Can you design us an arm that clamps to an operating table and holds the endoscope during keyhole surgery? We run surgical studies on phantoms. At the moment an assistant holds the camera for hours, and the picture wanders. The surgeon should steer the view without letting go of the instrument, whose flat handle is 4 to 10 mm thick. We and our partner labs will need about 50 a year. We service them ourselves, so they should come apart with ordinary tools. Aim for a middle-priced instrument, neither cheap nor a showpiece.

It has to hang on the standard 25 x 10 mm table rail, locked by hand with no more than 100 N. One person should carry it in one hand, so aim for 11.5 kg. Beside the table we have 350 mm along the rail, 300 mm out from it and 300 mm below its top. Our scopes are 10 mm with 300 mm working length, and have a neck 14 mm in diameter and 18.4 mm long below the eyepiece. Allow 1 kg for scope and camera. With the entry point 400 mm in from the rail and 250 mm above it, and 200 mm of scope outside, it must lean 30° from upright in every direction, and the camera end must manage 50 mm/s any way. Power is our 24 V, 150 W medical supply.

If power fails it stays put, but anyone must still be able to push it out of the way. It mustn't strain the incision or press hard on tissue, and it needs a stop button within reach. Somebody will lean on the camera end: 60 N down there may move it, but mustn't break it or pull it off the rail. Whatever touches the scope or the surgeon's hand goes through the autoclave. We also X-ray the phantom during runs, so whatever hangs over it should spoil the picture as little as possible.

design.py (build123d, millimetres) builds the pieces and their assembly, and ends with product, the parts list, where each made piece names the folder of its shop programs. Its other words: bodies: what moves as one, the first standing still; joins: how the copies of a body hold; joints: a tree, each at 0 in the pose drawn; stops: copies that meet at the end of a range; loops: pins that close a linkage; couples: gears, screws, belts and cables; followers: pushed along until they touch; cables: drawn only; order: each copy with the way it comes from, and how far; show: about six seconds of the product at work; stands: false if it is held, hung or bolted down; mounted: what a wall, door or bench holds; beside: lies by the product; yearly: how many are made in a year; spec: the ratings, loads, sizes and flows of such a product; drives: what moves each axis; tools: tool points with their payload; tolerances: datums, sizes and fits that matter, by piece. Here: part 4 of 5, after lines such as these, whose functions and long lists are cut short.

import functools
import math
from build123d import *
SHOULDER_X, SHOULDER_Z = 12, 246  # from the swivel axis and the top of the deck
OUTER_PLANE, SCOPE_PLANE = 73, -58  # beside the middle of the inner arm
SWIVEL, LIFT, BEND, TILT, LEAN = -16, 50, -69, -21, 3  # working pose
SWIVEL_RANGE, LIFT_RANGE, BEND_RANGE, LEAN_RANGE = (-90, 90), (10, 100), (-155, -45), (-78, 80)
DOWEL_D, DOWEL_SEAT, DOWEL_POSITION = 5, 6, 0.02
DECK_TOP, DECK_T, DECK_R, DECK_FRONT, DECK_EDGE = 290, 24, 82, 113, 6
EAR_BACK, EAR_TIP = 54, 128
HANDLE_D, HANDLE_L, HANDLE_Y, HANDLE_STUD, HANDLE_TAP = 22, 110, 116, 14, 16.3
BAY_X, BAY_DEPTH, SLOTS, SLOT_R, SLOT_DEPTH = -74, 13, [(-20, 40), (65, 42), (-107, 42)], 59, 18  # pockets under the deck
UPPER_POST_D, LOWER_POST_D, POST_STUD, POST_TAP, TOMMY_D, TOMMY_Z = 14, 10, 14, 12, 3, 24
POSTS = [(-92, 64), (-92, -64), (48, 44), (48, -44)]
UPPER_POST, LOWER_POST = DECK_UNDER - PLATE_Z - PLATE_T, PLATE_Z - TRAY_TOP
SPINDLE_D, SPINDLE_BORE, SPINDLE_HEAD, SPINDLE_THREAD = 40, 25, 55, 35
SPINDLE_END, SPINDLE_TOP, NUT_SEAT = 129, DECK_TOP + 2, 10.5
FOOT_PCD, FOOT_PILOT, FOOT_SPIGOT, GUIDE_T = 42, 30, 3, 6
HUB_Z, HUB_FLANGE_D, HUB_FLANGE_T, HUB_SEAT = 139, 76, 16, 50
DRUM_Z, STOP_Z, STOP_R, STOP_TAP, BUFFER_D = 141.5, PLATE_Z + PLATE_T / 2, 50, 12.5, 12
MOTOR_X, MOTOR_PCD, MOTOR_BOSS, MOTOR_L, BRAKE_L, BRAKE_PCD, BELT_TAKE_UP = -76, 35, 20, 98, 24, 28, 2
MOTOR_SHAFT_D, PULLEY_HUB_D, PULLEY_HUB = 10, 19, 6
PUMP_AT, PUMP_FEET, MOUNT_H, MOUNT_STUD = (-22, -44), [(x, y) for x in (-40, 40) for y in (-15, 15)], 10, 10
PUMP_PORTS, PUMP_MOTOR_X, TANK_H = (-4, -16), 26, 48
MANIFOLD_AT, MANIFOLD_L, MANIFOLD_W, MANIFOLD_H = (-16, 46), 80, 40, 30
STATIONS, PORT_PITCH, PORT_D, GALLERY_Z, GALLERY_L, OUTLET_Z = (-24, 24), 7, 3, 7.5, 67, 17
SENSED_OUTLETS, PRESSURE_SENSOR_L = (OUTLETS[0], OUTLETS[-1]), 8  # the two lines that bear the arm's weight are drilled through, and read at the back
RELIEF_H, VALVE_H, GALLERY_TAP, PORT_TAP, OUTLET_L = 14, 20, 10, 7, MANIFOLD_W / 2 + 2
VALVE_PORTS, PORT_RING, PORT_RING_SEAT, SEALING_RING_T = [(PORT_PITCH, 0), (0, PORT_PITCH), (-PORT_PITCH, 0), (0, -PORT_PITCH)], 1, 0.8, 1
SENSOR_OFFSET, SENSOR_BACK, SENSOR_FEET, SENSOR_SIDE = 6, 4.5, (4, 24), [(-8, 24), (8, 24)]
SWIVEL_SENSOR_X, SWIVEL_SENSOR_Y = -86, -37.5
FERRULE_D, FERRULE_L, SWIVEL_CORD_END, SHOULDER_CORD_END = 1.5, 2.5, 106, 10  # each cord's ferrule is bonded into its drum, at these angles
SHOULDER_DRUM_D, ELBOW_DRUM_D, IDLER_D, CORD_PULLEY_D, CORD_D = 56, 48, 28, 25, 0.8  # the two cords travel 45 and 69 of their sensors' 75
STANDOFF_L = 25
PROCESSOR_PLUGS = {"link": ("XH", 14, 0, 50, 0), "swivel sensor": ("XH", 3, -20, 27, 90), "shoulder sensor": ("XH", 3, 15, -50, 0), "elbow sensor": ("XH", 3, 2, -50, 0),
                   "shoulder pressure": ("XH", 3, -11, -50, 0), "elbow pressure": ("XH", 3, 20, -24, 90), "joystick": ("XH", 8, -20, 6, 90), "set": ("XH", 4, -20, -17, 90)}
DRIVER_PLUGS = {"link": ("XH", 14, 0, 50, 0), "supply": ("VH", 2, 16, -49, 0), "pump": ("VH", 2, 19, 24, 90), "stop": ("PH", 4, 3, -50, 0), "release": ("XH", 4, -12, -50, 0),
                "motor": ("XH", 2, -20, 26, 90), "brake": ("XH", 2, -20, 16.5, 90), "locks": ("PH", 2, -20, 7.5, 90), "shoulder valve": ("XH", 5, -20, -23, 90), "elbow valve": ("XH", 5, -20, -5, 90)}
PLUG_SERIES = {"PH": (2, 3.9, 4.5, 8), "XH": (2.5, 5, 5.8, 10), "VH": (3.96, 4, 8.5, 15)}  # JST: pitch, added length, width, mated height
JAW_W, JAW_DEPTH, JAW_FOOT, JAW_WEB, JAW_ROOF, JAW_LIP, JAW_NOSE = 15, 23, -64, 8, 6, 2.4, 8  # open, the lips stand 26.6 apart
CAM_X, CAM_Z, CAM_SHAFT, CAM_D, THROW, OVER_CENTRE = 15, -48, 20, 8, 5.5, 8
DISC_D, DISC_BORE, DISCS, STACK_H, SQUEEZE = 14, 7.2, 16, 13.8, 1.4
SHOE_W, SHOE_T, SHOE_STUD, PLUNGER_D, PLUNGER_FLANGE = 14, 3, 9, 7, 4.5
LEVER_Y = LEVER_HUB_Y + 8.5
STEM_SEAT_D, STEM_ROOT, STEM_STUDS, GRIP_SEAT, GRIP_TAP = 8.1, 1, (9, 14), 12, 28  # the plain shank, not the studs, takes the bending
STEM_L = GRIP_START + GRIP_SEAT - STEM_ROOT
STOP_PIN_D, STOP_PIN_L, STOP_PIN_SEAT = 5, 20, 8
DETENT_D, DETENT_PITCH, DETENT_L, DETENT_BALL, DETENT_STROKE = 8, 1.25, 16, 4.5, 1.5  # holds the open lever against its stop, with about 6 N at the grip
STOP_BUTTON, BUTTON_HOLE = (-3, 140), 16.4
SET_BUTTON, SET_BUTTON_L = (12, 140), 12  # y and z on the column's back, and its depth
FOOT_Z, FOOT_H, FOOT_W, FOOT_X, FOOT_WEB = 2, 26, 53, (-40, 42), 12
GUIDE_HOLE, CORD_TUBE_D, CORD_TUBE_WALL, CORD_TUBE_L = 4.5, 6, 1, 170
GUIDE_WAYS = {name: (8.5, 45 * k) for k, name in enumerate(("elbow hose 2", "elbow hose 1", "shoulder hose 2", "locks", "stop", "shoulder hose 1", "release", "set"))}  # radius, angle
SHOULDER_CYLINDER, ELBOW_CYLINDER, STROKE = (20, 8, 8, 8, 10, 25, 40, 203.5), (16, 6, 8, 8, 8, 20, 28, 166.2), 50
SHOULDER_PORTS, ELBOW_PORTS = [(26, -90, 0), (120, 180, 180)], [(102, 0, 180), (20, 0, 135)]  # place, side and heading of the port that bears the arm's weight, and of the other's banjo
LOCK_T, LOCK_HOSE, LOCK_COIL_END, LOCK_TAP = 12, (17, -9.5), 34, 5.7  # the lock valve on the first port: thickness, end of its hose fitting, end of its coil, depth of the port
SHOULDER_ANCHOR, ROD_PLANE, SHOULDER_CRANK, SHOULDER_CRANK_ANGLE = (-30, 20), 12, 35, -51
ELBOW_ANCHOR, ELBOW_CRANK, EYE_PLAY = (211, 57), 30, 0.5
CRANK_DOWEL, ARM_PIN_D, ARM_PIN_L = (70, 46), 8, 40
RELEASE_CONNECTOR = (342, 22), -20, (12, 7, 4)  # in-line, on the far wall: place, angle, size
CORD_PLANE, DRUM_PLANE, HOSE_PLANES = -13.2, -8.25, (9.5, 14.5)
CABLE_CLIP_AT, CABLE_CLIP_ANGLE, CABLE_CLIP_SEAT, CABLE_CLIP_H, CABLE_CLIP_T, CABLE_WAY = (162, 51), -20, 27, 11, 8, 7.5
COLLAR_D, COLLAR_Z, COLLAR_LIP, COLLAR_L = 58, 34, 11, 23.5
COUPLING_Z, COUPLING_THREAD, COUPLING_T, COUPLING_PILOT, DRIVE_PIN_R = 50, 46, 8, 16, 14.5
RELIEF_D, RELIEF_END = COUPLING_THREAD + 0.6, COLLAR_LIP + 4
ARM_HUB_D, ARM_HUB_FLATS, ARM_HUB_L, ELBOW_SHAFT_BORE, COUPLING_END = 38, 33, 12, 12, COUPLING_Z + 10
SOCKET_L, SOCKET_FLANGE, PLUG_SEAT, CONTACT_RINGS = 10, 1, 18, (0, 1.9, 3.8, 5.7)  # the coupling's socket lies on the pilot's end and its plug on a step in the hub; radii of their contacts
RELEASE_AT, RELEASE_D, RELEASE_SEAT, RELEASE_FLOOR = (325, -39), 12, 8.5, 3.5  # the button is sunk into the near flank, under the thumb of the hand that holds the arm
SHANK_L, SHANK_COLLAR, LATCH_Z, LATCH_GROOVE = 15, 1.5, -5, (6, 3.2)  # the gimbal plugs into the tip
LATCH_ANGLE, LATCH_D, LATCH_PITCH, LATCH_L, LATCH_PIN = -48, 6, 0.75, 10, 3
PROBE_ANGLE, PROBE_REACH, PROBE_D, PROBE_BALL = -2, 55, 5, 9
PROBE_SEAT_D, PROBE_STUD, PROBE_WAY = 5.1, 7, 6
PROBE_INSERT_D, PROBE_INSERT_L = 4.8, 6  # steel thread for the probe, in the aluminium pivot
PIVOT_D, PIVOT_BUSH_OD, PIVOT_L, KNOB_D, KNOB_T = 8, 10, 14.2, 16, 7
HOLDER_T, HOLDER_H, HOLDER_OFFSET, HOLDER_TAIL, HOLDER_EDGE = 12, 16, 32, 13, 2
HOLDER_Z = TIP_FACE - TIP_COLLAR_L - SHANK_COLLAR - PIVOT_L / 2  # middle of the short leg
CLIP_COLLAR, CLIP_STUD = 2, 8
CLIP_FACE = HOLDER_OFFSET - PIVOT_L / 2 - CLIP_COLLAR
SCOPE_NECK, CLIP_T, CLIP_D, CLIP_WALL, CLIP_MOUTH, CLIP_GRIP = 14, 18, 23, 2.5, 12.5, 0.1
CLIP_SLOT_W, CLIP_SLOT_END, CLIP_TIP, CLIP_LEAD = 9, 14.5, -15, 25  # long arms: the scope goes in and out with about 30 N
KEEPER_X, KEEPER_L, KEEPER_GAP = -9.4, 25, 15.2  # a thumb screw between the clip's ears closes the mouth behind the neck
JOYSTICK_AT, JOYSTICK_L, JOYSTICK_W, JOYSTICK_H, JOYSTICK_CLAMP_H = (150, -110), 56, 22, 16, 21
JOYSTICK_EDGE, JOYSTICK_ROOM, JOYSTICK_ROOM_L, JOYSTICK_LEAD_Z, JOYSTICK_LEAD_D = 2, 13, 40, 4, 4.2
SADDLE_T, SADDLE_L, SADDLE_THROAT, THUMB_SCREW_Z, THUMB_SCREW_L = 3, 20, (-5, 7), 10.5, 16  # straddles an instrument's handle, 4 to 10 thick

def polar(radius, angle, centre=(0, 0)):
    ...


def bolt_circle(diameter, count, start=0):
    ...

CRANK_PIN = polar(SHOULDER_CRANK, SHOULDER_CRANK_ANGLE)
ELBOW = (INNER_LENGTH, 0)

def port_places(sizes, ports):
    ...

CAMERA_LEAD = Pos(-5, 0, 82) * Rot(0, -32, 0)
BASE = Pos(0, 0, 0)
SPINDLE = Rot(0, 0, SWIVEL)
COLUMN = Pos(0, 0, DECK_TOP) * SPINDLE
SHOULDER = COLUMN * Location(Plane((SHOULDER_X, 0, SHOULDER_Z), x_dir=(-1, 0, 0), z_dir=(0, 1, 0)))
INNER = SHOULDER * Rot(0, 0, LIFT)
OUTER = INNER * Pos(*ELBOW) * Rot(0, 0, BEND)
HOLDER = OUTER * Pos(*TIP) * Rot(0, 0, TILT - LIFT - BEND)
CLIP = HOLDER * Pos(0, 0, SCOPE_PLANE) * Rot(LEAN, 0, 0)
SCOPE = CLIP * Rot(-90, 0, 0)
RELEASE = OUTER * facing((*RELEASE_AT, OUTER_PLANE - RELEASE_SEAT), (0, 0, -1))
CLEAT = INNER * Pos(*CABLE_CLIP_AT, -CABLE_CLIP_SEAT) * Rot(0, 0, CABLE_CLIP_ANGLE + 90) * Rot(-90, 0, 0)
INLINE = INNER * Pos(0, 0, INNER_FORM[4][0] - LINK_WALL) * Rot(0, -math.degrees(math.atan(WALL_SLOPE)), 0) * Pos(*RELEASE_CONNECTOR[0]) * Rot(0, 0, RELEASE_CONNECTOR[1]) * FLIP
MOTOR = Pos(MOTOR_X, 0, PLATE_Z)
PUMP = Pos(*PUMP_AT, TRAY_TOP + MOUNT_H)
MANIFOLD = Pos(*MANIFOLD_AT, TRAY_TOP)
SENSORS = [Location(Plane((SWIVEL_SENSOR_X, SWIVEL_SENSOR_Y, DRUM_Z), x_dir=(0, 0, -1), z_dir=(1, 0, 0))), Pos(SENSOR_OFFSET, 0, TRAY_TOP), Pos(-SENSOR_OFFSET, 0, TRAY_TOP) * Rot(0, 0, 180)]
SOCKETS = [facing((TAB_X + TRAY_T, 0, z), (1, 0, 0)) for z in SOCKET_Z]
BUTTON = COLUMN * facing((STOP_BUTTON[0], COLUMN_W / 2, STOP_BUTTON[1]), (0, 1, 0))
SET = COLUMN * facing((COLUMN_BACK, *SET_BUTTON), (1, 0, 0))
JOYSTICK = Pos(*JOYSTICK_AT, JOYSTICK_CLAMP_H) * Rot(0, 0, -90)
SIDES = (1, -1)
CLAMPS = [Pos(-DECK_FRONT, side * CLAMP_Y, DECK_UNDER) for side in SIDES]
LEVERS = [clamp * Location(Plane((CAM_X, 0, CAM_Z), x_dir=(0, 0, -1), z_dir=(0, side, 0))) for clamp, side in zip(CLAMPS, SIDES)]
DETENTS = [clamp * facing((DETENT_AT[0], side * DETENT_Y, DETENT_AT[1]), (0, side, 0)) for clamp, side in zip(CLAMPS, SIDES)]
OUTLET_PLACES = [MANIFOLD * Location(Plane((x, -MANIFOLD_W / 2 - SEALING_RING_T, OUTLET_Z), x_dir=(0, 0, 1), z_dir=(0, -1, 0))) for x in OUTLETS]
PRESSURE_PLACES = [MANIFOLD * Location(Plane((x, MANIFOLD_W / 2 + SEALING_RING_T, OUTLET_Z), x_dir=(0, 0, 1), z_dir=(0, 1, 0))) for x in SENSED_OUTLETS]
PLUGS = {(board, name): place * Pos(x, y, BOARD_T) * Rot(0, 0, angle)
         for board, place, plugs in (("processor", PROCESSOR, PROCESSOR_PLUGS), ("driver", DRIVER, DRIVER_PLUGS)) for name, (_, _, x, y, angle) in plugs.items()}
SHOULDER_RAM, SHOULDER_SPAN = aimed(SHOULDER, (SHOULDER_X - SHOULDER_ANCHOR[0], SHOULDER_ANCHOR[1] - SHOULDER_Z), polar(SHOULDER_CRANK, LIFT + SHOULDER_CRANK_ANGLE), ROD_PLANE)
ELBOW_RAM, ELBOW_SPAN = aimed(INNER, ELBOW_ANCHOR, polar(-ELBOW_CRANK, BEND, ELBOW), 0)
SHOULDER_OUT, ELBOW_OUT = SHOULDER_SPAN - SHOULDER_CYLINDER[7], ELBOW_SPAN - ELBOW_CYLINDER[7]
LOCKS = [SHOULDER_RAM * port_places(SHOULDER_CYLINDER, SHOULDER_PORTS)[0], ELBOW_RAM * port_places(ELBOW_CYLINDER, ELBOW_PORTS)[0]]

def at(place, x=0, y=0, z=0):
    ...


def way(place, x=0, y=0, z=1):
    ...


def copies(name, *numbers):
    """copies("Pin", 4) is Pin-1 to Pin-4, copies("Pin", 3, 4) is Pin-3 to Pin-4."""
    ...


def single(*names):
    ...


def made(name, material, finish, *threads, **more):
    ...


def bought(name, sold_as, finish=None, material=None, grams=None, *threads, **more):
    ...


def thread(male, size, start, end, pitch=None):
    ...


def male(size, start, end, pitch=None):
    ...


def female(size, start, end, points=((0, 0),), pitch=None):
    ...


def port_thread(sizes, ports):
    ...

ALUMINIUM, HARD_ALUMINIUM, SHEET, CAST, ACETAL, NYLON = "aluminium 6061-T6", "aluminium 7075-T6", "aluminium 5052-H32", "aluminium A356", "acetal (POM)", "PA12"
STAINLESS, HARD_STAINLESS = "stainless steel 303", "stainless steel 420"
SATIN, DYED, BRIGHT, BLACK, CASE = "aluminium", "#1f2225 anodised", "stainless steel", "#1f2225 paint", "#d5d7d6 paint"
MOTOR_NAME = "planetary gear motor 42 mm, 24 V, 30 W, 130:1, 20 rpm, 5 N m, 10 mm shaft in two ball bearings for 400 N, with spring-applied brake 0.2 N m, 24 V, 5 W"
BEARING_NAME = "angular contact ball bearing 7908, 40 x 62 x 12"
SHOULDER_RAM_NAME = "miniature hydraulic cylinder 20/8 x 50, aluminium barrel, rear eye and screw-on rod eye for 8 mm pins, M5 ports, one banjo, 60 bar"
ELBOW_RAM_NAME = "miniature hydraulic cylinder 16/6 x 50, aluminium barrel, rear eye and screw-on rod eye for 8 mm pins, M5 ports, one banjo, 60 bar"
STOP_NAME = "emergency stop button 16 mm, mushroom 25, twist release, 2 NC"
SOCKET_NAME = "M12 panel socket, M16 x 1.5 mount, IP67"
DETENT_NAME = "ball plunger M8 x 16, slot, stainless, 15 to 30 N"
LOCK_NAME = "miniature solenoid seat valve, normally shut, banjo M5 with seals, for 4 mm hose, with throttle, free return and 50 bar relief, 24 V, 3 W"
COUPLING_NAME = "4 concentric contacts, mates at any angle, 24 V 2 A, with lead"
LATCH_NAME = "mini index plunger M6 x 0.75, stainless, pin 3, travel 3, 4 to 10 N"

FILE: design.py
SENSOR_TAPS = [*female(4, 0, 8, [(x, 0) for x in SENSOR_FEET]), *[thread(False, 4, (-SENSOR_BACK, y, z), (8 - SENSOR_BACK, y, z)) for y, z in SENSOR_SIDE]]
SCOPE_NAME = "laparoscope 10 x 300 with light guide and camera head"
CONNECTOR_NAMES = {("XH", 2): "Two way connector", ("XH", 3): "Sensor connector", ("XH", 4): "Button connector", ("XH", 5): "Valve connector", ("XH", 8): "Joystick connector",
                   ("XH", 14): "Link connector", ("PH", 2): "Lock connector", ("PH", 4): "Stop connector", ("VH", 2): "Power connector"}

PIECES = {
    **made("Deck", ALUMINIUM, SATIN, *female(5, 0, POST_STUD + 2, POSTS), *[thread(False, 10, (-EAR_BACK, y, DECK_T / 2), (-EAR_BACK - HANDLE_TAP, y, DECK_T / 2)) for y in (HANDLE_Y, -HANDLE_Y)]),
    **made("Bottom plate", ALUMINIUM, SATIN),
    **made("Front shell", SHEET, CASE),
    **made("Rear shell", SHEET, CASE),
    **made("Side bar", ALUMINIUM, SATIN),
    **made("Handle", ALUMINIUM, SATIN, male(10, -2, -HANDLE_STUD)),
    **made("Upper post", ALUMINIUM, SATIN, male(5, UPPER_POST + 2, UPPER_POST + POST_STUD), *female(5, 0, POST_TAP)),
    **made("Lower post", ALUMINIUM, SATIN, male(5, LOWER_POST + 2, LOWER_POST + POST_STUD), *female(5, 0, POST_TAP)),
    **made("Drive plate", SHEET, SATIN),
    **made("Tray", SHEET, SATIN),
    **made("Clamp bracket", ALUMINIUM, SATIN),
    **made("Clamp hook", STAINLESS, BRIGHT),
    **made("Clamp jaw", HARD_STAINLESS, BRIGHT),
    **made("Jaw plunger", STAINLESS, BRIGHT, *female(5, 0, SHOE_STUD + 1)),
    **made("Jaw shoe", HARD_STAINLESS, BRIGHT, male(5, SHOE_T + 2, SHOE_T + SHOE_STUD)),
    **made("Far eccentric", HARD_STAINLESS, BRIGHT, thread(False, 6, (STEM_ROOT, 0, LEVER_Y), (-CAM_SHAFT / 2, 0, LEVER_Y))),
    **made("Near eccentric", HARD_STAINLESS, BRIGHT, thread(False, 6, (STEM_ROOT, 0, LEVER_Y), (-CAM_SHAFT / 2, 0, LEVER_Y))),
    **made("Lever hub", ACETAL, "black plastic"),
    **made("Lever stem", STAINLESS, BRIGHT, male(6, -2, -STEM_STUDS[0]), male(6, STEM_L + 2, STEM_L + STEM_STUDS[1])),
    **made("Lever grip", ACETAL, "black plastic", *female(6, GRIP_SEAT, GRIP_TAP)),
    **made("Bearing tube", ALUMINIUM, SATIN),
    **made("Spindle", HARD_ALUMINIUM, SATIN),
    **made("Clutch hub", HARD_ALUMINIUM, SATIN),
    **made("Friction lining", "phenolic laminate", "#6b4a2b plastic"),
    **made("Pressure plate", "stainless steel 304", BRIGHT),
    **made("Manifold", ALUMINIUM, SATIN),
    **made("Processor board", "FR4", "green plastic"),
    **made("Driver board", "FR4", "green plastic"),
    **made("Cord guide", ACETAL, "white plastic"),
    **made("Cord tube", ACETAL, "white plastic"),
    **made("Column foot", ALUMINIUM, SATIN),
    **made("Cheek", ALUMINIUM, SATIN),
    **made("Cheek spacer", ALUMINIUM, SATIN),
    **made("Far column shell", NYLON, BLACK),
    **made("Near column shell", NYLON, BLACK),
    **made("Shoulder pin", STAINLESS, BRIGHT),
    **made("End cap", ALUMINIUM, SATIN),
    **made("Shoulder hub", HARD_ALUMINIUM, SATIN),
    **made("Shoulder crank", HARD_ALUMINIUM, SATIN),
    **made("Cord idler", ACETAL, "white plastic"),
    **made("Cord pulley", ACETAL, "white plastic"),
    **made("Far arm shell", CAST, BLACK),
    **made("Near arm shell", CAST, BLACK),
    **made("Cable clip", STAINLESS, BRIGHT),
    **made("Bearing ring", ALUMINIUM, SATIN),
    **made("Near bearing ring", ALUMINIUM, SATIN),
    **made("Elbow shaft", HARD_ALUMINIUM, SATIN),
    **made("Elbow crank", HARD_ALUMINIUM, SATIN),
    **made("Elbow spacer", ALUMINIUM, SATIN),
    **made("Elbow drum", ALUMINIUM, SATIN),
    **made("Elbow cap", NYLON, BLACK),
    **made("Collar", ALUMINIUM, SATIN, *female(COUPLING_THREAD, RELIEF_END, COLLAR_L, pitch=1.5)),
    **made("Arm hub", HARD_ALUMINIUM, SATIN, male(COUPLING_THREAD, 0, COUPLING_T, 1.5)),
    **made("Outer arm", CAST, BLACK),
    **made("Outer arm cover", CAST, BLACK),
    **made("Tip pivot", HARD_ALUMINIUM, SATIN),
    **made("Holder pin", HARD_STAINLESS, BRIGHT, male(5, -SHANK_COLLAR - PIVOT_L - 2, -SHANK_COLLAR - PIVOT_L - KNOB_T)),
    **made("Probe stem", HARD_STAINLESS, BRIGHT, male(4, -2, -PROBE_STUD), male(4, PROBE_REACH + 3 - PROBE_STUD, PROBE_REACH + 1)),
    **made("Holder", ALUMINIUM, DYED),
    **made("Holder knob", ALUMINIUM, SATIN, *female(5, 0, KNOB_T), folder="knob"),
    **made("Clip knob", ALUMINIUM, DYED, *female(5, 0, KNOB_T), folder="knob"),
    **made("Clip pin", STAINLESS, BRIGHT, male(5, -2, -CLIP_STUD), male(5, CLIP_COLLAR + PIVOT_L + 2, CLIP_COLLAR + PIVOT_L + KNOB_T)),
    **made("Scope clip", "PPSU", "black plastic", thread(False, 5, (CLIP_FACE, 0, 0), (CLIP_SLOT_END, 0, 0)), thread(False, 4, (KEEPER_X, 0, KEEPER_GAP / 2), (KEEPER_X, 0, CLIP_D / 2))),
    **made("Joystick body", "PPSU", "black plastic"),
    **made("Joystick clamp", STAINLESS, BRIGHT),

    # cap screws are class 12.9
    **{name: {"bought": standard} for name, standard in {
        "Side bar dowel": "ISO2338 4x12", "Bottom screw": "ISO4762 M5x8", "Bracket screw": "ISO4762 M6x20", "Hook screw": "ISO10642 M4x12",
        "Tube screw": "ISO4762 M5x16", "Stop screw": "ISO4762 M6x16", "Pulley set screw": "ISO4026 M4x5", "Plate screw": "ISO4762 M4x12", "Brake screw": "ISO4762 M3x25",
        "Mount nut": "ISO10511 M4", "Tray screw": "ISO4762 M4x10", "Valve screw": "ISO4762 M3x40", "Board screw": "ISO4762 M3x6", "Foot screw": "ISO4762 M5x20",
        "Cheek screw": "ISO7380 M5x14", "Seam insert": "INSERT M3x4", "End screw": "ISO10642 M5x12", "Clip screw": "ISO4762 M4x50", "Drive pin": "ISO2338 5x14",
        "Rod washer": "ISO7089 M5", "Rod screw": "ISO7380 M5x8", "Hub set screw": "ISO4026 M3x3", "Drum set screw": "ISO4026 M4x6", "Seam dowel": "ISO2338 4x12",
        "Arm foot screw": "ISO10642 M4x30", "Arm head screw": "ISO4762 M4x30",
        "Elbow bearing outer ring": "BEARING 6804", "Elbow bearing inner ring": "BEARING 6804", "Cap O-ring": "ORING 55x2"}.items()},
    **{name: {"bought": f"hardened dowel pin {d} m6 x {length}, steel, ISO 8734", "finish": "ground steel", "material": "hardened steel, 60 HRC", "grams": round(0.0062 * d * d * length, 1)}
       for name, d, length in (("Lever stop", STOP_PIN_D, STOP_PIN_L), ("Cheek dowel", DOWEL_D, 12), ("Shoulder anchor pin", 8, 50), ("Shoulder crank pin", 8, 24),
                               ("Crank dowel", ARM_PIN_D, ARM_PIN_L), ("Elbow anchor pin", ARM_PIN_D, ARM_PIN_L))},
    **bought("Elbow crank pin", "hardened dowel pin 8 m6 x 22, tapped M5, steel, ISO 8735", "ground steel", "hardened steel, 60 HRC", 7.5, *female(5, 0, 8)),
    **bought("Column screw", "ISO4762 M3x10", "blackened steel"),
    **bought("Seam screw", "ISO10642 M3x8", "blackened steel"),
    **bought("Joystick screw", "ISO10642 M3x8", BRIGHT, "stainless steel"),
    **bought("Plunger screw", "ISO7380 M5x10", BRIGHT, "stainless steel"),
    **bought("Plunger washer", "ISO7089 M5", BRIGHT, "stainless steel"),
    **bought("Jaw spring", "stack of 16 disc springs DIN 2093 A 14, 14 x 7.2 x 0.8, stainless 1.4568, in series, 17.6 high when free, 820 N at 13.8", BRIGHT, "stainless spring steel", 11.4),
    **bought("Wave washer", "wave spring washer for bearing 6201, 31.6 x 26.4 x 0.4, 50 N", "steel", "spring steel", 0.7, flexible=True),
    **bought("Grip cord", "silicone round cord 3 x 18, 70 Shore A, autoclavable", "black rubber", "silicone", 0.2),
    **bought("Port O-ring", "ORING 3x1", "black rubber", "rubber FKM"),
    **bought("Fitting seal", "flat sealing ring DIN 7603 5 x 7.5 x 1, copper, for M5", "copper", "copper", 0.2),
    **bought("Lever detent", DETENT_NAME, BRIGHT, "stainless steel", 4.8, male(DETENT_D, 0, -DETENT_L, DETENT_PITCH)),
    **bought("Detent ball", DETENT_NAME, BRIGHT, "hardened steel", 0.4),
    **bought("Tip latch", LATCH_NAME, BRIGHT, "stainless steel", 1.6, male(LATCH_D, 0, LATCH_L, LATCH_PITCH)),
    **bought("Tip latch pin", LATCH_NAME, BRIGHT, "stainless steel", 2.6),
    **bought("Tray standoff", "brass standoff M5 x 10, 8 across flats, stud 8", "brass", "brass", 4.6, male(5, 0, -8), *female(5, 1.5, 10)),
    **bought("Board standoff", "brass standoff M3 x 25, 5.5 across flats, stud 6", "brass", "brass", 5, male(3, 0, -6), *female(3, STANDOFF_L - 8.5, STANDOFF_L)),
    **bought("Table rail", "side rail of the operating table, 25 x 10", BRIGHT, "stainless steel", prop=True),
    **bought("Shaft seal", "rotary shaft seal 55 x 68 x 8, type A, fkm", "black rubber", "rubber FKM", 20),
    **bought("Swivel bearing outer ring", BEARING_NAME, "steel", "steel", 75),
    **bought("Swivel bearing inner ring", BEARING_NAME, "steel", "steel", 40),
    **bought("Spindle key", "parallel key DIN 6885 A 5 x 5 x 20", "steel", "steel", 4),
    **bought("Elbow key", "parallel key DIN 6885 A 6 x 6 x 14", "steel", "steel", 4),
    **bought("Spindle nut", "bearing lock nut KM7, M35 x 1.5, with nylon ring", "steel", "steel", 70, *female(SPINDLE_THREAD, 0, 8, pitch=1.5)),
    **bought("Clutch nut", "bearing lock nut KM10, M50 x 1.5, with nylon ring", "steel", "steel", 150, *female(HUB_SEAT, 0, 11, pitch=1.5)),
    **bought("Clutch spring", "disc spring 72 x 50.5 x 0.8, 2.2 high when free, 260 N at 1.6", "blackened steel", "spring steel", 13),
    **bought("Spindle pulley", "GT3 5M pulley, 64 teeth, for a 15 mm belt, one flange, plate type, bored 50", SATIN, "aluminium", 275),
    **bought("Motor pulley", "GT3 5M pulley, 18 teeth, for a 15 mm belt, one flange, hub bored 10 and tapped M4", SATIN, "aluminium", 26,
             thread(False, 4, (PULLEY_HUB_D / 2, 0, -PULLEY_HUB / 2), (MOTOR_SHAFT_D / 2, 0, -PULLEY_HUB / 2))),
    **bought("Belt", "timing belt GT3 round-tooth 5 mm, 15 wide, endless, 375 long, 75 teeth", "black rubber", "rubber", 21, flexible=True),
    **bought("Stop buffer", "polyurethane sleeve 6 x 12 x 5, 90 Shore A", "#c98a2b plastic", "TPU", 1),
    **bought("Swivel motor", MOTOR_NAME, "zinc steel", "steel", 600, *female(4, 0, -8, bolt_circle(MOTOR_PCD, 4, 45)), *female(3, -MOTOR_L, 7 - MOTOR_L, bolt_circle(BRAKE_PCD, 2))),
    **bought("Motor shaft", MOTOR_NAME, "steel", "steel", 20),
    **bought("Swivel brake", MOTOR_NAME, "blackened steel", "steel", 150),
    **bought("Pump unit", "miniature hydraulic power unit 24 V, 50 W, 0.4 l/min at 40 bar, 0.2 l tank, filter and relief valve", "#33507a paint", "aluminium", 900, *female(4, 0, MOUNT_STUD + 1, PUMP_FEET)),
    **bought("Pump mount", "rubber buffer mount 10 x 10 M4, two studs 10 mm", "black rubber", "rubber", 4, male(4, MOUNT_H, MOUNT_H + MOUNT_STUD), male(4, 0, -MOUNT_STUD)),
    **bought("Relief valve", "miniature sandwich valve, two adjustable port reliefs to tank with make-up checks, 3 to 60 bar", SATIN, "aluminium", 50),
    **bought("Proportional valve", "miniature proportional 4/3 seat valve, leak-free when shut, with a throttled release solenoid from both ports to tank, 24 V, 4 W a coil", "blackened steel", "steel", 140),
    **bought("Inlet fitting", "straight compression fitting M5, for 4 mm hose", "brass", "brass", 4, male(5, 0, -5)),
    **bought("Outlet fitting", "banjo fitting M5, for 4 mm hose", "brass", "brass", 6, male(5, 0, -5)),
    **bought("Lock valve", LOCK_NAME, "blackened steel", "steel", 38, male(5, 0, -5)),
    **bought("Pressure sensor", "miniature pressure sensor 0 to 60 bar, M5, amplified, 5 V", BRIGHT, "stainless steel", 5, male(5, 0, -6)),
    **bought("Gallery plug", "taper screw plug DIN 906 M8 x 1, coated with sealant", "zinc steel", "steel", 2, male(8, 0, -8)),
    **bought("Swivel sensor", "draw-wire sensor 150 mm, 0.1 %, 5 kohm hybrid potentiometer, 5 V", "black plastic", "PBT", 45, *SENSOR_TAPS),
    **bought("Draw wire sensor", "draw-wire sensor 75 mm, 0.1 %, 5 kohm hybrid potentiometer, 5 V, with 1.2 m of plain extension wire", "black plastic", "PBT", 45, *SENSOR_TAPS),
    **{name: {"bought": f"JST {series} connector, {ways} ways, header and keyed plug", "finish": "white plastic", "material": "PA66", "grams": 1} for (series, ways), name in CONNECTOR_NAMES.items()},
    **bought("Joystick socket", SOCKET_NAME + ", A-coded, 8 pins", "nickel", "brass", 14, male(16, 0, -10, 1.5), *female(12, 2.5, 11, pitch=1)),
    **bought("Supply socket", SOCKET_NAME + ", T-coded, 4 pins, 24 V 12 A", "nickel", "brass", 14, male(16, 0, -10, 1.5), *female(12, 2.5, 11, pitch=1)),
    **bought("Socket nut", "panel nut M16 x 1.5", "nickel", "brass", 3, *female(16, 0, 3, pitch=1.5)),
    **bought("Stop button", STOP_NAME, "black plastic", "PA66", 10, male(16, 0, -12, 1)),
    **bought("Stop button head", STOP_NAME, "#c0281e plastic", "PA66", 5),
    **bought("Set button", "sealed short push button 16 mm, momentary, 1 NO, with ring light 5 V", "black plastic", "PA66", 6, male(16, 0, -SET_BUTTON_L, 1)),
    **bought("Button nut", "ring nut M16 x 1", "black plastic", "PA66", 1, *female(16, 0, 4, pitch=1)),
    **bought("Release button", "sealed low push button M12 x 1, momentary, 2 NO, 24 V 1 A", "black plastic", "PA66", 3, male(RELEASE_D, 0, -8)),
    **bought("Coupling socket", "push-in round contact socket 12 mm with flange, " + COUPLING_NAME, "black plastic", "PBT", 2),
    **bought("Coupling plug", "push-in round spring-pin plug 16 mm, stroke 2, " + COUPLING_NAME, "black plastic", "PBT", 3),
    **bought("Release connector", "in-line connector, 1.25 pitch, 4 ways, crimp socket and keyed plug, 1 A", "white plastic", "PA66", 0.5),
    **bought("Lead sleeve", "push-in NBR cable sleeve with collar, bore 3, for a 5 hole", "black rubber", "rubber NBR", 0.1),
    **bought("Shoulder cylinder", SHOULDER_RAM_NAME, SATIN, "aluminium", 110, port_thread(SHOULDER_CYLINDER, SHOULDER_PORTS)),
    **bought("Shoulder rod", SHOULDER_RAM_NAME, "chrome", "steel", 80),
    **bought("Elbow cylinder", ELBOW_RAM_NAME, SATIN, "aluminium", 70, port_thread(ELBOW_CYLINDER, ELBOW_PORTS)),
    **bought("Elbow rod", ELBOW_RAM_NAME, "chrome", "steel", 40),
    **bought("Shoulder bush", "flanged polymer bush 15 x 17 x 12", "#4a4d50 plastic", "PA6", 1),
    **bought("Pivot bush", "flanged PEEK bush 8 x 10 x 5.5", "#b9a58a plastic", "PEEK", 0.4),
    **bought("Probe ball", "stainless ball 9, tapped M4", BRIGHT, "stainless steel", 2.5, *female(4, -4, 1)),
    **bought("Probe insert", "wire thread insert M4 x 6, stainless", BRIGHT, "stainless steel", 0.3, *female(4, 0, PROBE_INSERT_L)),
    **bought("Clip keeper", "knurled thumb screw DIN 464 M4 x 25, stainless", BRIGHT, "stainless steel", 10, male(4, 0, -KEEPER_L)),
    **bought("Laparoscope", SCOPE_NAME, BRIGHT, "stainless steel", 190, prop=True),
    **bought("Camera head", SCOPE_NAME, "black plastic", "aluminium", 130, prop=True),
    **bought("Joystick thumb screw", "knurled thumb screw DIN 464 M5 x 16, stainless, with a PEEK tip", BRIGHT, "stainless steel", 16, male(5, 0, -THUMB_SCREW_L)),
    **bought("Thumb stick", "autoclavable four-way thumb switch 12 mm, two poles a way, 5 V", "#3b82c4 plastic", "PPSU", 5),
    **bought("Joystick key", "autoclavable push button 6 mm, two poles, 5 V", "#3b82c4 plastic", "PPSU", 1),
    **bought("Joystick plug", "autoclavable M12 A-coded cable plug, 8 pins", "black plastic", "PPSU", 15, male(12, 0, -8, 1)),
}

BODIES = {
    "base": single("Deck"),
    "motor shaft": single("Motor shaft", "Motor pulley", "Pulley set screw"),
    # the spindle pulley and its two linings go with the column until the clutch slips
    "column": [*single("Spindle", "Spindle key", "Clutch hub", "Spindle nut", "Spindle pulley", "Pressure plate", "Clutch spring", "Clutch nut", "Stop buffer", "Stop screw", "Cord guide", "Cord tube",
                       "Column foot", "Cheek spacer", "Far column shell", "Near column shell", "Stop button", "Stop button head", "Set button", "Shoulder pin", "Shoulder anchor pin"),
               *[c for name in ("Swivel bearing inner ring", "Friction lining", "Cheek", "Seam insert", "Seam screw", "Button nut", "End cap", "End screw") for c in copies(name, 2)],
               *copies("Foot screw", 4), *copies("Cheek dowel", 4), *copies("Cheek screw", 8), *copies("Column screw", 8)],
    "inner arm": [*single("Far arm shell", "Near arm shell", "Arm head screw", "Shoulder hub", "Shoulder crank", "Shoulder crank pin", "Crank dowel", "Cord idler", "Cord pulley", "Cable clip", "Clip screw",
                          "Elbow anchor pin", "Cap O-ring", "Elbow cap", "Seam dowel", "Release connector", "Bearing ring", "Near bearing ring", "Wave washer"),
                  *[c for name in ("Shoulder bush", "Arm foot screw", "Elbow bearing outer ring") for c in copies(name, 2)]],
    "outer arm": [*single("Outer arm", "Outer arm cover", "Release button", "Arm hub", "Collar", "Drive pin", "Coupling socket", "Coupling plug", "Elbow shaft", "Elbow key", "Elbow crank", "Elbow crank pin",
                          "Rod washer", "Rod screw", "Elbow spacer", "Elbow drum", "Drum set screw", "Lead sleeve", "Tip pivot", "Probe insert", "Tip latch", "Tip latch pin", "Probe stem", "Probe ball", "Holder pin", "Holder knob"),
                  "End cap-3", "End screw-3", *copies("Elbow bearing inner ring", 2)],
    "holder": ["Holder-1", *copies("Pivot bush", 4)],
    "clip": [*single("Scope clip", "Clip pin", "Clip knob", "Clip keeper", "Laparoscope", "Camera head"), *copies("Grip cord", 2)],
    **{f"{name.lower()} cylinder": [f"{name} cylinder-1", f"Lock valve-{k}"] for k, name in ((1, "Shoulder"), (2, "Elbow"))},
    **{name.lower(): single(name) for name in ("Shoulder rod", "Elbow rod")},
    **{f"{side} lever": [f"{side.title()} eccentric-1", f"Lever hub-{k}", f"Lever stem-{k}", f"Lever grip-{k}", *copies("Hub set screw", 2 * k - 1, 2 * k)] for k, side in ((1, "far"), (2, "near"))},
    **{f"{side} jaw": [f"{name}-{k}" for name in ("Clamp jaw", "Jaw spring", "Jaw plunger", "Jaw shoe", "Plunger washer", "Plunger screw")] for k, side in ((1, "far"), (2, "near"))},
    **{f"{side} detent": [f"Detent ball-{k}"] for k, side in ((1, "far"), (2, "near"))},
}

CONNECTORS = {"Processor board-1": [*copies("Sensor connector", 5), "Button connector-1", "Joystick connector-1", "Link connector-1"],
              "Driver board-1": [*copies("Two way connector", 2), "Button connector-2", *single("Lock connector", "Stop connector"), *copies("Valve connector", 2), *copies("Power connector", 2), "Link connector-2"]}
ARM_SHELLS, OUTER_HALVES = single("Far arm shell", "Near arm shell"), single("Outer arm", "Outer arm cover")

# For the autoclave the gimbal unplugs whole, with its knobs, and the probe, which has no thread lock in the tip, unscrews by hand.
JOINS = [
    ["Shaft seal-1", "Deck-1", "press"],
    *[[f"Side bar dowel-{k}", f"Side bar-{(k + 1) // 2}", "press"] for k in range(1, 5)],
    *[[f"Lever stop-{k}", f"Clamp bracket-{(k + 1) // 2}", "press"] for k in range(1, 5)],
    *[[f"Swivel bearing outer ring-{k}", "Bearing tube-1", "press"] for k in (1, 2)],
    ["Swivel bearing inner ring-2", "Spindle-1", "press"],
    *[[connector, board, "solder"] for board, connectors in CONNECTORS.items() for connector in connectors],
    *[[f"Cheek dowel-{k}", "Column foot-1", "press"] for k in range(1, 5)],
    *[[f"Seam insert-{k}", "Far column shell-1", "press"] for k in (1, 2)],
    ["Cord guide-1", "Spindle-1", "press"],
    ["Cord tube-1", "Cord guide-1", "press"],
    ["Shoulder anchor pin-1", "Column foot-1", "press"],
    ["Shoulder hub-1", "Shoulder crank-1", "press"],
    ["Shoulder crank pin-1", "Shoulder crank-1", "press"],
    *[[f"Shoulder bush-{k}", "Shoulder hub-1", "press"] for k in (1, 2)],
    ["Crank dowel-1", "Shoulder crank-1", "press"],
    ["Seam dowel-1", "Far arm shell-1", "press"],
    *[[insert, "Far arm shell-1", "glue"] for insert in single("Shoulder hub", "Crank dowel", "Elbow anchor pin", "Release connector")],
    *[[ring, shell, "glue"] for ring, shell in zip(single("Bearing ring", "Near bearing ring"), ARM_SHELLS)],
    ["Elbow bearing outer ring-1", "Bearing ring-1", "press"],
    ["Elbow bearing inner ring-1", "Elbow shaft-1", "press"],
    ["Elbow crank pin-1", "Elbow crank-1", "press"],
    ["Elbow cap-1", "Cap O-ring-1", "press"],
    ["Drive pin-1", "Elbow shaft-1", "press"],
    ["Lead sleeve-1", "Elbow shaft-1", "press"],
    ["Coupling socket-1", "Elbow shaft-1", "press"],
    ["Coupling plug-1", "Arm hub-1", "press"],
    [*OUTER_HALVES, "glue"],
    ["Arm hub-1", "Outer arm-1", "glue"],
    ["Probe insert-1", "Tip pivot-1", "press"],
    *[["Tip pivot-1", half, "glue"] for half in OUTER_HALVES],
    *[[bush, "Holder-1", "press"] for bush in copies("Pivot bush", 4)],
    *[[cord, "Scope clip-1", "press"] for cord in copies("Grip cord", 2)],
    ["Laparoscope-1", "Scope clip-1", "snap"],
    *[[switch, "Joystick body-1", "glue"] for switch in ("Thumb stick-1", *copies("Joystick key", 2))],
]


def joint(name, kind, on, moves, place, axis=(0, 0, 1), span=None, pose=0, **more):
    return {"name": name, "type": kind, "on": on, "moves": moves, "at": at(place), "axis": way(place, *axis), **({"range": [round(end - pose, 2) for end in span]} if span else {}), **more}


JOINTS = [
    joint("swivel", "hinge", "base", "column", COLUMN, span=SWIVEL_RANGE, pose=SWIVEL),
    joint("shoulder", "hinge", "column", "inner arm", INNER, span=LIFT_RANGE, pose=LIFT),
    joint("elbow", "hinge", "inner arm", "outer arm", OUTER, span=BEND_RANGE, pose=BEND),
    # the two gimbal axes are free: the trocar steers them through the scope
    joint("holder", "hinge", "outer arm", "holder", HOLDER * Pos(0, 0, HOLDER_Z), holds_by="load"),
    joint("clip", "hinge", "holder", "clip", CLIP * Pos(HOLDER_OFFSET, 0, 0), (1, 0, 0), LEAN_RANGE, LEAN, holds_by="load"),
    joint("motor", "hinge", "base", "motor shaft", MOTOR),
    joint("shoulder anchor", "hinge", "column", "shoulder cylinder", SHOULDER_RAM),
    joint("shoulder stroke", "slide", "shoulder cylinder", "shoulder rod", SHOULDER_RAM * Pos(100, 0, 0), (1, 0, 0), (0, STROKE), SHOULDER_OUT),
    joint("elbow anchor", "hinge", "inner arm", "elbow cylinder", ELBOW_RAM),
    joint("elbow stroke", "slide", "elbow cylinder", "elbow rod", ELBOW_RAM * Pos(100, 0, 0), (1, 0, 0), (0, STROKE), ELBOW_OUT),
    *[joint(f"{name} lever", "hinge", "base", f"{name} lever", place, (0, 0, -side), (0, 180), holds_by=[f"Jaw shoe-{k}", f"{name.title()} eccentric-1"])  # the disc springs hold the cam past centre
      for k, name, place, side in zip((1, 2), ("far", "near"), LEVERS, SIDES)],
    *[joint(f"{name} jaw", "slide", "base", f"{name} jaw", place * Pos(JAW_DEPTH / 2, 0, CAM_Z), (0, 0, 1), (-2 * THROW, 0.04)) for name, place in zip(("far", "near"), CLAMPS)],
    *[joint(f"{name} detent", "slide", "base", f"{name} detent", place, (0, 0, -1), (0, DETENT_STROKE)) for name, place in zip(("far", "near"), DETENTS)],
]

LOOPS = [
    {"between": ["shoulder rod", "inner arm"], "at": at(INNER, *CRANK_PIN, ROD_PLANE), "axis": way(INNER)},
    {"between": ["elbow rod", "outer arm"], "at": at(OUTER, -ELBOW_CRANK), "axis": way(OUTER)},
]

FOLLOWERS = [follower for k, name in ((1, "far"), (2, "near")) for follower in (
    {"joint": f"{name} jaw", "between": [f"Jaw shoe-{k}", f"{name.title()} eccentric-1"], "toward": -1},
    {"joint": f"{name} detent", "between": [f"Detent ball-{k}", f"Lever stem-{k}"], "toward": -1})]


def station(body, place):
    """Gives the stations of a cable on one body: a point, and its heading if that isn't midway between the ways from the last station and to the next."""
    return lambda x, y, z, *heading: (body, at(place, x, y, z), way(place, *heading) if heading else None)


def cable(diameter, finish, *stations):
    points = [Vector(point) for _, point, _ in stations]
    between = lambda k: [round(v, 4) for v in ((points[k + 1] - points[k]).normalized() + (points[k] - points[k - 1]).normalized()).normalized()]
    return {"d": diameter, "finish": finish, "through": [[body, point, heading or between(k)] for k, (body, point, heading) in enumerate(stations)]}


base, column, inner = station("base", BASE), station("column", COLUMN), station("inner arm", INNER)
RISE, FALL = (0, 0, 1), (0, 0, -1)


def from_plug(board, name):
    return station("base", PLUGS[board, name])(0, 0, PLUG_SERIES[(PROCESSOR_PLUGS if board == "processor" else DRIVER_PLUGS)[name][0]][3], *RISE)


def backward(*stations):
    return [(body, point, heading and [-v for v in heading]) for body, point, heading in stations[::-1]]


def up_the_spindle(name):
    """In at the spindle's mouth, with its whole length to twist in, and out through the guide."""
    hole = polar(*GUIDE_WAYS[name])
    return base(*hole, SPINDLE_END - 2, *RISE), column(*hole, -12, *RISE), column(*hole, FOOT_Z + FOOT_H - 4, *RISE)


def up_the_tube(x):
    return column(x, 0, FOOT_Z - FOOT_SPIGOT - CORD_TUBE_L - 2, *RISE), column(x, 0, FOOT_Z, *RISE)


def from_outlet(k, name):
    return station("base", OUTLET_PLACES[k])(11, 0, 5, 1, 0, 0), *up_the_spindle(name)


def into_banjo(body, place, sizes, ports):
    return station(body, place * port_places(sizes, ports)[1])(11, 0, 5, -1, 0, 0)


def into_lock(body, place, x, y):
    return station(body, place)(x, y, SEALING_RING_T + LOCK_T / 2, -1, 0, 0)


def into_pressure_sensor(k):
    return station("base", PRESSURE_PLACES[k])(6, 0, PRESSURE_SENSOR_L - 2.2, -1, 0, 0)


def at_inline(end):
    length, _, height = RELEASE_CONNECTOR[2]
    return station("inner arm", INLINE)(end * length / 2, 0, height / 2, 1, 0, 0)


def wound(on, centre, radius, z, *angles):
    """Stations round a drum, in the order of the angles."""
    turn = math.copysign(90, angles[-1] - angles[0])
    return [on(*polar(radius, angle, centre), z, *polar(1, angle + turn), 0) for angle in angles]


def elbow_hose(k, name, lane):
    """Slants up clear of the cheek spacer, and goes over the shoulder hub."""
    return *from_outlet(k, name), column(17, lane, 130), column(SHOULDER_X + 15, lane, SHOULDER_Z - 6, 0.07, 0, 1), inner(3, 15, lane, 1, 0, 0), inner(48, 24, lane), inner(110, 46, lane), inner(155, 65, lane)


def outside_cable(side, drop):
    """Through the clip on the inner arm, and down between deck and handle to the video stack."""
    cleat = station("inner arm", CLEAT)
    return (cleat(side * CABLE_WAY, 4.6, -8, *RISE), cleat(side * CABLE_WAY, 4.6, 8, *RISE), column(-20 - 4 * side, -54, 300), column(4 - 4 * side, -72, 150), base(drop, -94, DECK_TOP + 10, *FALL), base(drop, -94, 40, *FALL),
            base(drop + 40, -110, 2.5, 1, -0.4, 0), base(drop + 110, -150 - 6 * side, 2.5, 1, -0.6, 0))


HOSE, LEAD, CORD = "#e8e6da plastic", "#55585c plastic", "#d9b53a plastic"
hanging, outer = station("outer arm", INNER), station("outer arm", OUTER)
SHOULDER_WRAP, IDLER_WRAP, PULLEY_WRAP, ELBOW_WRAP = ((diameter + CORD_D) / 2 + 0.1 for diameter in (SHOULDER_DRUM_D, IDLER_D, CORD_PULLEY_D, ELBOW_DRUM_D))

# Hydraulics. Each cylinder port has its own relief to tank: 50 bar on the side that lifts; on the side that lowers, 4 at the shoulder and 7 at the elbow. They limit torque, and the arm's weight adds to it:
#   an upright scope is pushed with 16 N in the working pose, and with 28 N at most from 300 beyond the shoulder axis, where the patient lies; tilted 35 degrees, with 44 N.
#   Nearer the column the levers are shorter and the force is greater, so with a trocar point set the processor keeps the scope out of there.
#   A sensor reads each of the two lines that bear the weight. The processor knows their pressure for every pose, and stops the arm when 15 N or more bear on the scope, or when a line loses its pressure.
#   A lock valve on each cylinder's own port holds the weight, with no hose between. It is open only while the arm is driven or released, and its throttle lets the arm sink no faster than 20 degrees a second.
#   A hand lifts the arm away, through the lock valves' free return and against the low reliefs, with the power on or off.
# Electrics. One rail: 24 V, 6.25 A from an external class II medical supply of 150 W, so no mains enters and nothing needs an earth; by the supply socket and lead to the driver board, fused there at 5 A.
#   24 V drives, 4.3 A with all running, behind relays K1 and K2 in series. Each coil runs through one of the stop button's two contacts (stop lead, up the spindle; its plug fits no other header);
#     at each start the processor closes one relay at a time and sees that the rail stays dead. Only the stop button's contacts, with a fuse of their own, and the converter lie ahead of the relays.
#   5 V, 0.1 A, from the converter on the driver board; it and the signals cross to the processor board by the 14-way link ribbon.
#   Swivel motor, 1.3 A: DRV8871 bridge, limited to 1.4 A, motor lead.   Pump, 2.1 A: a 100 A MOSFET with a freewheel diode and a 3.15 A fuse, started on a ramp, pump lead.
#   Swivel brake, 0.2 A: MOSFET, brake lead.   Two lock valves, 0.25 A together: MOSFET, lock lead, up the spindle and looped on into the inner arm.
#   Shoulder and elbow valves, two coils of 0.17 A each, one at a time: four MOSFETs, two valve leads. A 2 A fuse feeds them, brake, lock valves and release. Without power all close and the arm stands.
#   Release: the button on the outer arm feeds the two release coils, one contact in each pole, and the processor, which reads it, frees brake and lock valves for 10 s at most.
#     The throttles let the arm sink at about 8 degrees a second; the stop button ends that, and so does the processor if the button sticks.
#     Release lead, up the spindle and both arms, with an in-line connector in the inner arm and concentric contacts in the elbow's coupling.
#   Three draw-wire sensors: 5 V and one channel each of the 16-bit converter, whose fourth channel reads that 5 V; two pressure sensors: 5 V and the processor's converter; five sensor leads.
#   Joystick, six contacts to ground (four ways, in, out) with their second poles together on a seventh line, without which nothing moves: joystick lead, plug, socket and inside lead
#     to seven inputs, each with suppressor, 1 kohm pull-up and filter. Both keys together do nothing.
#   Set button on the column: stores the probe's place as the trocar point; its ring is lit when the arm is ready and flashes at a fault; set lead, up the spindle.
# Each lead is one sheath with a core for every way of its plug: four in the stop, set and release leads, two in the lock lead.
# The inside leads are bundled and tied to the posts, and the joystick's silicone lead is potted in; ties and resin are left out
CABLES = [
    # pressure and return; all hoses are braided micro-bore polyamide, bore 2, for 250 bar
    *[cable(4, HOSE, station("base", PUMP)(x, 0, TANK_H + 10, *RISE), base(PUMP_AT[0] + x + 3, -16, top), base(MANIFOLD_AT[0] + x / 2, y + 22, top),
            station("base", MANIFOLD)(0, y, MANIFOLD_H + 28, *FALL), station("base", MANIFOLD)(0, y, MANIFOLD_H + SEALING_RING_T + 10, *FALL))
      for x, y, top in zip(PUMP_PORTS, (-PORT_PITCH, PORT_PITCH), (116, 122))],
    # shoulder cylinder
    cable(4, HOSE, *from_outlet(1, "shoulder hose 1"), column(-17, -5, 75), into_banjo("shoulder cylinder", SHOULDER_RAM, SHOULDER_CYLINDER, SHOULDER_PORTS)),
    cable(4, HOSE, *from_outlet(0, "shoulder hose 2"), column(18, 21, 60, *RISE), column(4, 21.5, 74, -1, 0, 0), into_lock("shoulder cylinder", LOCKS[0], *LOCK_HOSE)),
    # elbow cylinder
    cable(4, HOSE, *elbow_hose(2, "elbow hose 1", HOSE_PLANES[1]), inner(190, 68, 14), inner(211, 69, 14.3, 1, 0, 0), into_banjo("elbow cylinder", ELBOW_RAM, ELBOW_CYLINDER, ELBOW_PORTS)),
    cable(4, HOSE, *elbow_hose(3, "elbow hose 2", HOSE_PLANES[0]), inner(190, 68, 9.3), inner(211, 69, 9.3, 1, 0, 0), inner(251, 66, 10.5), into_lock("elbow cylinder", LOCKS[1], *LOCK_HOSE)),
    # lock valves: from the board to the shoulder's coil, and looped on to the elbow's
    cable(2.5, LEAD, from_plug("driver", "locks"), base(-83, -2, 196), base(-60, 36, 196), base(-51, 71, 160, *FALL), base(-50, 66, 124), base(-44, 36, 112), base(-32, 16, 112), base(-14, 11, 114), *up_the_spindle("locks"),
          column(3, 6, 50), column(7.5, 7.5, 78, *RISE), column(-1, 9.5, 86.5, -1, 0.1, 0), into_lock("shoulder cylinder", LOCKS[0], LOCK_COIL_END, 2)),
    cable(2.5, LEAD, *backward(into_lock("shoulder cylinder", LOCKS[0], LOCK_COIL_END, -2)), column(4, 17, 112), column(24.5, 19, 184), column(SHOULDER_X + 19, 15, SHOULDER_Z - 4, 0.07, 0, 1),
          inner(3, 19.5, 15, 1, 0, 0), inner(36, 27, 19), inner(72, 26, 19), inner(120, 39, 6), inner(162, 43, 7), inner(211, 45, 9), inner(245, 42, 13), into_lock("elbow cylinder", LOCKS[1], LOCK_COIL_END, 0)),
    # sensor cords: swivel, shoulder, elbow
    cable(CORD_D, CORD, station("base", SENSORS[0])(0, 0, 46, *RISE), *wound(base, (0, 0), -SWIVEL_SENSOR_Y, DRUM_Z, -90, -60, -30, 0, 30, 60),
          wound(station("column", SPINDLE), (0, 0), -SWIVEL_SENSOR_Y, DRUM_Z, 0, SWIVEL_CORD_END)[1]),
    cable(CORD_D, CORD, station("base", SENSORS[2])(0, 0, 46, *RISE), *up_the_tube(-1), *wound(station("column", SHOULDER), (0, 0), SHOULDER_WRAP, DRUM_PLANE, -4, 15),
          wound(inner, (0, 0), SHOULDER_WRAP, DRUM_PLANE, -20, SHOULDER_CORD_END)[1]),
    cable(CORD_D, CORD, station("base", SENSORS[1])(0, 0, 46, *RISE), *up_the_tube(1), *wound(station("column", SHOULDER), (0, 0), IDLER_WRAP, CORD_PLANE - 0.45, 174, 130),
          *wound(inner, (0, 0), IDLER_WRAP, CORD_PLANE + 0.45, *range(13, -258, -45)), *wound(inner, ELBOW_ANCHOR, PULLEY_WRAP, CORD_PLANE, 105, 76), *wound(inner, ELBOW, ELBOW_WRAP, CORD_PLANE, 76, 30, -15),
          wound(outer, (0, 0), ELBOW_WRAP, CORD_PLANE, 90, 0)[1]),
    # release button: from the board to the in-line connector; the socket's own lead, with a slack loop under the elbow shaft; and on through the outer arm
    cable(2.5, LEAD, from_plug("driver", "release"), base(-80, 58, 180), base(-76, 62, 150, *FALL), base(-56, 22, 112), base(-30, -12, 102), base(-10, -12, 108), *up_the_spindle("release"),
          column(14, -14, 60), column(24, 2, 110), column(24.5, 12, 184), column(SHOULDER_X + 19, 12, SHOULDER_Z - 4, 0.07, 0, 1), inner(3, 19.5, 12, 1, 0, 0), inner(36, 23, 19), inner(72, 22, 18),
          inner(120, 36, 6), inner(162, 40, 5), inner(211, 42, 6), inner(255, 38, 7), inner(300, 26, 10), inner(322, 25, 20), at_inline(-1)),
    cable(2.5, LEAD, at_inline(1), inner(359, 13, 15), inner(367, 2, 3), inner(374, -10, 0), inner(385, -28, 0), inner(398, -29, 0),
          outer(15, 0, 0, -1, 0, 0), outer(4, 0, 0, -1, 0, 0), outer(-4, 0, 8, *RISE), outer(0, 0, COUPLING_END - SOCKET_L, *RISE)),
    cable(2.5, LEAD, outer(0, 0, COUPLING_END + 8, *RISE), outer(8, -5, OUTER_PLANE + 5), outer(60, -41, OUTER_PLANE + 4), outer(130, -67, OUTER_PLANE + 4), outer(200, -72, OUTER_PLANE + 4),
          outer(270, -59, OUTER_PLANE + 5), outer(317, -42, OUTER_PLANE + 7), station("outer arm", RELEASE)(0, 0, -8, *RISE)),
    # link ribbon, supply, pump, stop and set buttons
    cable(1, LEAD, from_plug("processor", "link"), base(BAY_X, -61, 230, *FALL), base(BAY_X, -61, 214, *FALL), base(BAY_X, -55.5, 208.5, 0, 1, 0), *backward(from_plug("driver", "link"))),
    cable(4, LEAD, from_plug("driver", "supply"), base(-57, 63, 156, *FALL), base(-36, 62, 135, 1, 0, 0), base(18, 58, 122), base(38, 30, 82), base(41, 13, 73), station("base", SOCKETS[1])(0, 0, -10, *RISE)),
    cable(4, LEAD, from_plug("driver", "pump"), base(-50, -63, 156, *FALL), base(-34, -62, 140, 1, 0.1, 0), base(-10, -54, 141, 1, 0.3, 0), station("base", PUMP)(PUMP_MOTOR_X, -6, TANK_H + 49, *FALL)),
    cable(3, LEAD, from_plug("driver", "stop"), base(-63, 62, 150, *FALL), base(-54, 30, 118), base(-30, 8, 108), base(-14, 6, 110), *up_the_spindle("stop"),
          column(STOP_BUTTON[0], 8, STOP_BUTTON[1] - 16, *RISE), station("column", BUTTON)(0, 0, -19, *RISE)),
    cable(3, LEAD, from_plug("processor", "set"), base(-82, 24, 232), base(-66, 60, 232, 0, 1, 0), base(-66, 70, 222, *FALL), base(-64, 68, 146, *FALL), base(-50, 16, 104), base(-26, -17, 98), base(-2, -15, 106),
          *up_the_spindle("set"), column(24, -4, 80), column(31, 8, SET_BUTTON[1] - 14, *RISE), station("column", SET)(0, 0, -SET_BUTTON_L, *RISE)),
    # motor, brake, valves
    cable(3, LEAD, from_plug("driver", "motor"), base(-91, 10, 190), base(-79, 62, 152, *FALL), base(-77, 48, 78), station("base", MOTOR)(0, 23, 8 - MOTOR_L, 0, -1, 0)),
    cable(3, LEAD, from_plug("driver", "brake"), base(-90, 16, 194), base(-75, 62, 152, *FALL), base(-67, 44, 70), base(-72, 31, 42), station("base", MOTOR)(0, 21, -14 - MOTOR_L, 0, -1, 0)),
    *[cable(3, LEAD, from_plug("driver", name), base(-86, 44, 190), base(x, 62, 148, *FALL), base(MANIFOLD_AT[0] + s - 14, 57, 128), station("base", MANIFOLD)(s, 9.5, MANIFOLD_H + RELIEF_H + VALVE_H + 26, *FALL))
      for name, x, s in zip(("shoulder valve", "elbow valve"), (-71, -67), STATIONS)],
    # sensors
    cable(3, LEAD, from_plug("processor", "swivel sensor"), base(-82, -28, 232, 1, 0, 0), base(-50, -30, 232, 1, -0.2, 0), base(-42, -50, 215), base(-56, -64, 156, *FALL), base(-58, -64, 134, *FALL), station("base", SENSORS[0])(20, -14, 27, 0, 1, 0)),
    cable(3, LEAD, from_plug("processor", "shoulder sensor"), base(-59, 60, 232, 0, 1, 0), base(-59, 70, 222, *FALL), base(-57, 68, 146, *FALL), base(-30, 63, 123, 1, 0, 0), base(16, 66, 112), base(31, 44, 66),
          station("base", SENSORS[1])(25, 14, 16, 0, -1, 0)),
    cable(3, LEAD, from_plug("processor", "elbow sensor"), base(-72, 60, 232, 0, 1, 0), base(-72, 70, 222, *FALL), base(-72, 68, 146, *FALL), base(-60, 34, 104), base(-50, 3, 54),
          station("base", SENSORS[2])(31.5, 0, 17, -1, 0, 0)),
    cable(3, LEAD, from_plug("processor", "shoulder pressure"), base(-81, 60, 232, 0.15, 1, 0), base(-80, 70, 222, *FALL), base(-79, 68, 146, *FALL), base(-60, 72, 90), into_pressure_sensor(0)),
    cable(3, LEAD, from_plug("processor", "elbow pressure"), base(-47, 32, 232, 0.2, 1, 0), base(-46, 60, 232, 0, 1, 0), base(-46, 70, 222, *FALL), base(-46, 68, 146, *FALL), base(-28, 63, 129, 1, 0, -0.3),
          base(-8, 72, 112), into_pressure_sensor(1)),
    # joystick, inside and outside
    cable(3, LEAD, from_plug("processor", "joystick"), base(-82, -7, 232, 1, 0, 0), base(-48, -10, 232, 1, -0.3, 0), base(-38, -30, 214), base(-40, -63, 170, *FALL), base(-38, -62, 140), base(-20, -63, 112), base(4, -70, 98), base(31, -60, 84), base(37, -38, 60), base(42, -12, 47),
          station("base", SOCKETS[0])(0, 0, -10, *RISE)),
    cable(4, "black rubber", station("base", SOCKETS[0])(0, 0, 53, *RISE), base(175, -8, 14), base(225, -35, 2), base(212, -56, 2), base(170, -46, 12), station("base", JOYSTICK)(-JOYSTICK_L / 2 - 4, 0, JOYSTICK_LEAD_Z, 1, 0, 0),
          station("base", JOYSTICK)(-JOYSTICK_ROOM_L / 2, 0, JOYSTICK_LEAD_Z, 1, 0, 0)),
    # camera cable and light guide
    cable(5, "black rubber", station("clip", SCOPE * CAMERA_LEAD)(0, 0, 26, *RISE), station("clip", INNER)(604, -264, -54), hanging(400, -162, -56), inner(254, -36, -50), *outside_cable(-1, -16)),
    cable(5, "#7d8286 plastic", station("clip", SCOPE)(-72, 0, -32, -1, 0, 0), hanging(372, -212, -58), inner(240, -12, -45), *outside_cable(1, -32)),
]


def put(what, place=BASE, direction=RISE, travel=40):
    return {"put": [what] if isinstance(what, str) else what, "from": way(place, *direction), "travel": travel}


def group(name, first, *steps):
    return {"group": name, "steps": [{"put": [first] if isinstance(first, str) else first}, *steps]}


def rings(bearing, k):
    return [f"{bearing} bearing outer ring-{k}", f"{bearing} bearing inner ring-{k}"]


def clamp_steps(k, name, side):
    out = (0, side, 0)
    return [
        group(f"{name} lever", f"{name.title()} eccentric-1", put(f"Lever hub-{k}", direction=(0, -side, 0), travel=60), put(f"Lever stem-{k}", direction=FALL), put(f"Lever grip-{k}", direction=FALL),
              put(f"Hub set screw-{2 * k - 1}", LEVERS[k - 1], (0, 1, 0)), put(f"Hub set screw-{2 * k}", LEVERS[k - 1], (0, -1, 0))),
        group(f"{name} plunger", f"Jaw plunger-{k}", put(f"Jaw shoe-{k}", direction=FALL), put(f"Jaw spring-{k}")),
        group(f"{name} jaw", f"Clamp jaw-{k}", {"put": [f"@{name} plunger"], "path": [[0, 0, -JAW_ROOF - SQUEEZE - 0.5], [40, 0, 0]]}, put(f"Plunger washer-{k}"), put(f"Plunger screw-{k}")),
        group(f"{name} clamp", f"Clamp bracket-{k}", put(copies("Lever stop", 2 * k - 1, 2 * k), direction=out), put([f"Lever detent-{k}", f"Detent ball-{k}"], direction=out),
              put(f"@{name} lever", direction=out, travel=60), put(f"@{name} jaw", direction=(-1, 0, 0)),
              put(f"Clamp hook-{k}", direction=(-1, 0, 0)), put(copies("Hook screw", 4 * k - 3, 4 * k), direction=(-1, 0, 0))),
        put(f"@{name} clamp", direction=FALL),
    ]


FAR, NEAR, BACK = (0, 1, 0), (0, -1, 0), (1, 0, 0)
ORDER = [
    {"put": ["Deck-1"]},
    # boards and swivel bearings, under the deck
    put("Shaft seal-1", direction=FALL),
    group("bearing tube", "Bearing tube-1", put(rings("Swivel", 1), direction=FALL), put(rings("Swivel", 2))),
    put("@bearing tube", direction=FALL),
    put(copies("Tube screw", 6), direction=FALL, travel=80),
    put(copies("Board standoff", 4), direction=FALL),
    *[group(board[:-2].lower(), board, put(connectors, direction=FALL)) for board, connectors in CONNECTORS.items()],
    put("@processor board", direction=FALL, travel=80),
    put(copies("Board standoff", 5, 8), direction=FALL),
    put("@driver board", direction=FALL),
    put(copies("Board screw", 4), direction=FALL),
    # spindle and slip clutch
    put("Spindle-1", travel=180),
    put("Spindle key-1", SPINDLE, FAR),
    group("clutch", "Clutch hub-1", *[put(copy, travel=60) for copy in ("Friction lining-1", "Spindle pulley-1", "Friction lining-2", *single("Pressure plate", "Clutch spring", "Clutch nut"))]),
    put("@clutch", direction=FALL, travel=90),
    put("Spindle nut-1", direction=FALL),
    # swivel drive: the belt goes on from below, and the motor's pulley comes up into it with the plate
    put("Belt-1", direction=FALL, travel=70),
    put("Stop buffer-1", SPINDLE, BACK),
    put("Stop screw-1", SPINDLE, BACK),
    put(copies("Upper post", 4), direction=FALL, travel=140),
    group("gear motor", single("Swivel motor", "Motor shaft", "Swivel brake"), put(copies("Brake screw", 2), direction=FALL)),
    group("drive plate", "Drive plate-1", put("@gear motor", direction=FALL), put("Swivel sensor-1", direction=FALL), put(copies("Plate screw", 6)), put("Motor pulley-1"), put("Pulley set screw-1", direction=FAR)),
    put("@drive plate", direction=FALL, travel=80),
    put(copies("Lower post", 4), direction=FALL, travel=140),
    # hydraulics
    group("pump", "Pump unit-1", put(copies("Pump mount", 4), direction=FALL)),
    group("valve block", "Manifold-1", put(copies("Fitting seal", 3, 6), direction=NEAR), put(copies("Outlet fitting", 4), direction=NEAR), put(copies("Fitting seal", 2)), put(copies("Inlet fitting", 2)),
          put(copies("Fitting seal", 7, 8), direction=FAR), put(copies("Pressure sensor", 2), direction=FAR), put(copies("Gallery plug", 2), direction=(-1, 0, 0)), put(copies("Port O-ring", 8)), put(copies("Relief valve", 2)),
          put(copies("Port O-ring", 9, 16)), put(copies("Proportional valve", 2)), put(copies("Valve screw", 8), travel=60)),
    group("tray", "Tray-1", put(single("Joystick socket", "Supply socket"), direction=BACK), put(copies("Socket nut", 2), direction=(-1, 0, 0)), put(copies("Draw wire sensor", 2), travel=80),
          put("@valve block", travel=80), put("@pump", travel=100), put(copies("Mount nut", 4) + copies("Tray screw", 8), direction=FALL)),
    put("@tray", direction=FALL, travel=130),
    put(copies("Tray standoff", 4), direction=FALL),
    # column frame, with its far cheek only
    group("cord guide", "Cord guide-1", put("Cord tube-1", direction=FALL)),
    put("@cord guide", travel=180),
    group("column frame", "Column foot-1", put(copies("Cheek dowel", 2), COLUMN, FAR), put(copies("Cheek dowel", 3, 4), COLUMN, NEAR), put("Cheek-1", COLUMN, FAR),
          put("Cheek spacer-1", COLUMN, NEAR), put(copies("Cheek screw", 4), COLUMN, FAR)),
    put("@column frame"),
    put(copies("Foot screw", 4), travel=280),
    # inner arm, built up in its far half, which goes into the fork open
    group("elbow shaft", "Elbow shaft-1", put("Collar-1", OUTER, FALL, 90), put("Drive pin-1", OUTER)),
    *[group(f"{name.lower()} cylinder", single(f"{name} cylinder", f"{name} rod"), put(f"Lock valve-{k}", LOCKS[k - 1])) for k, name in ((1, "Shoulder"), (2, "Elbow"))],
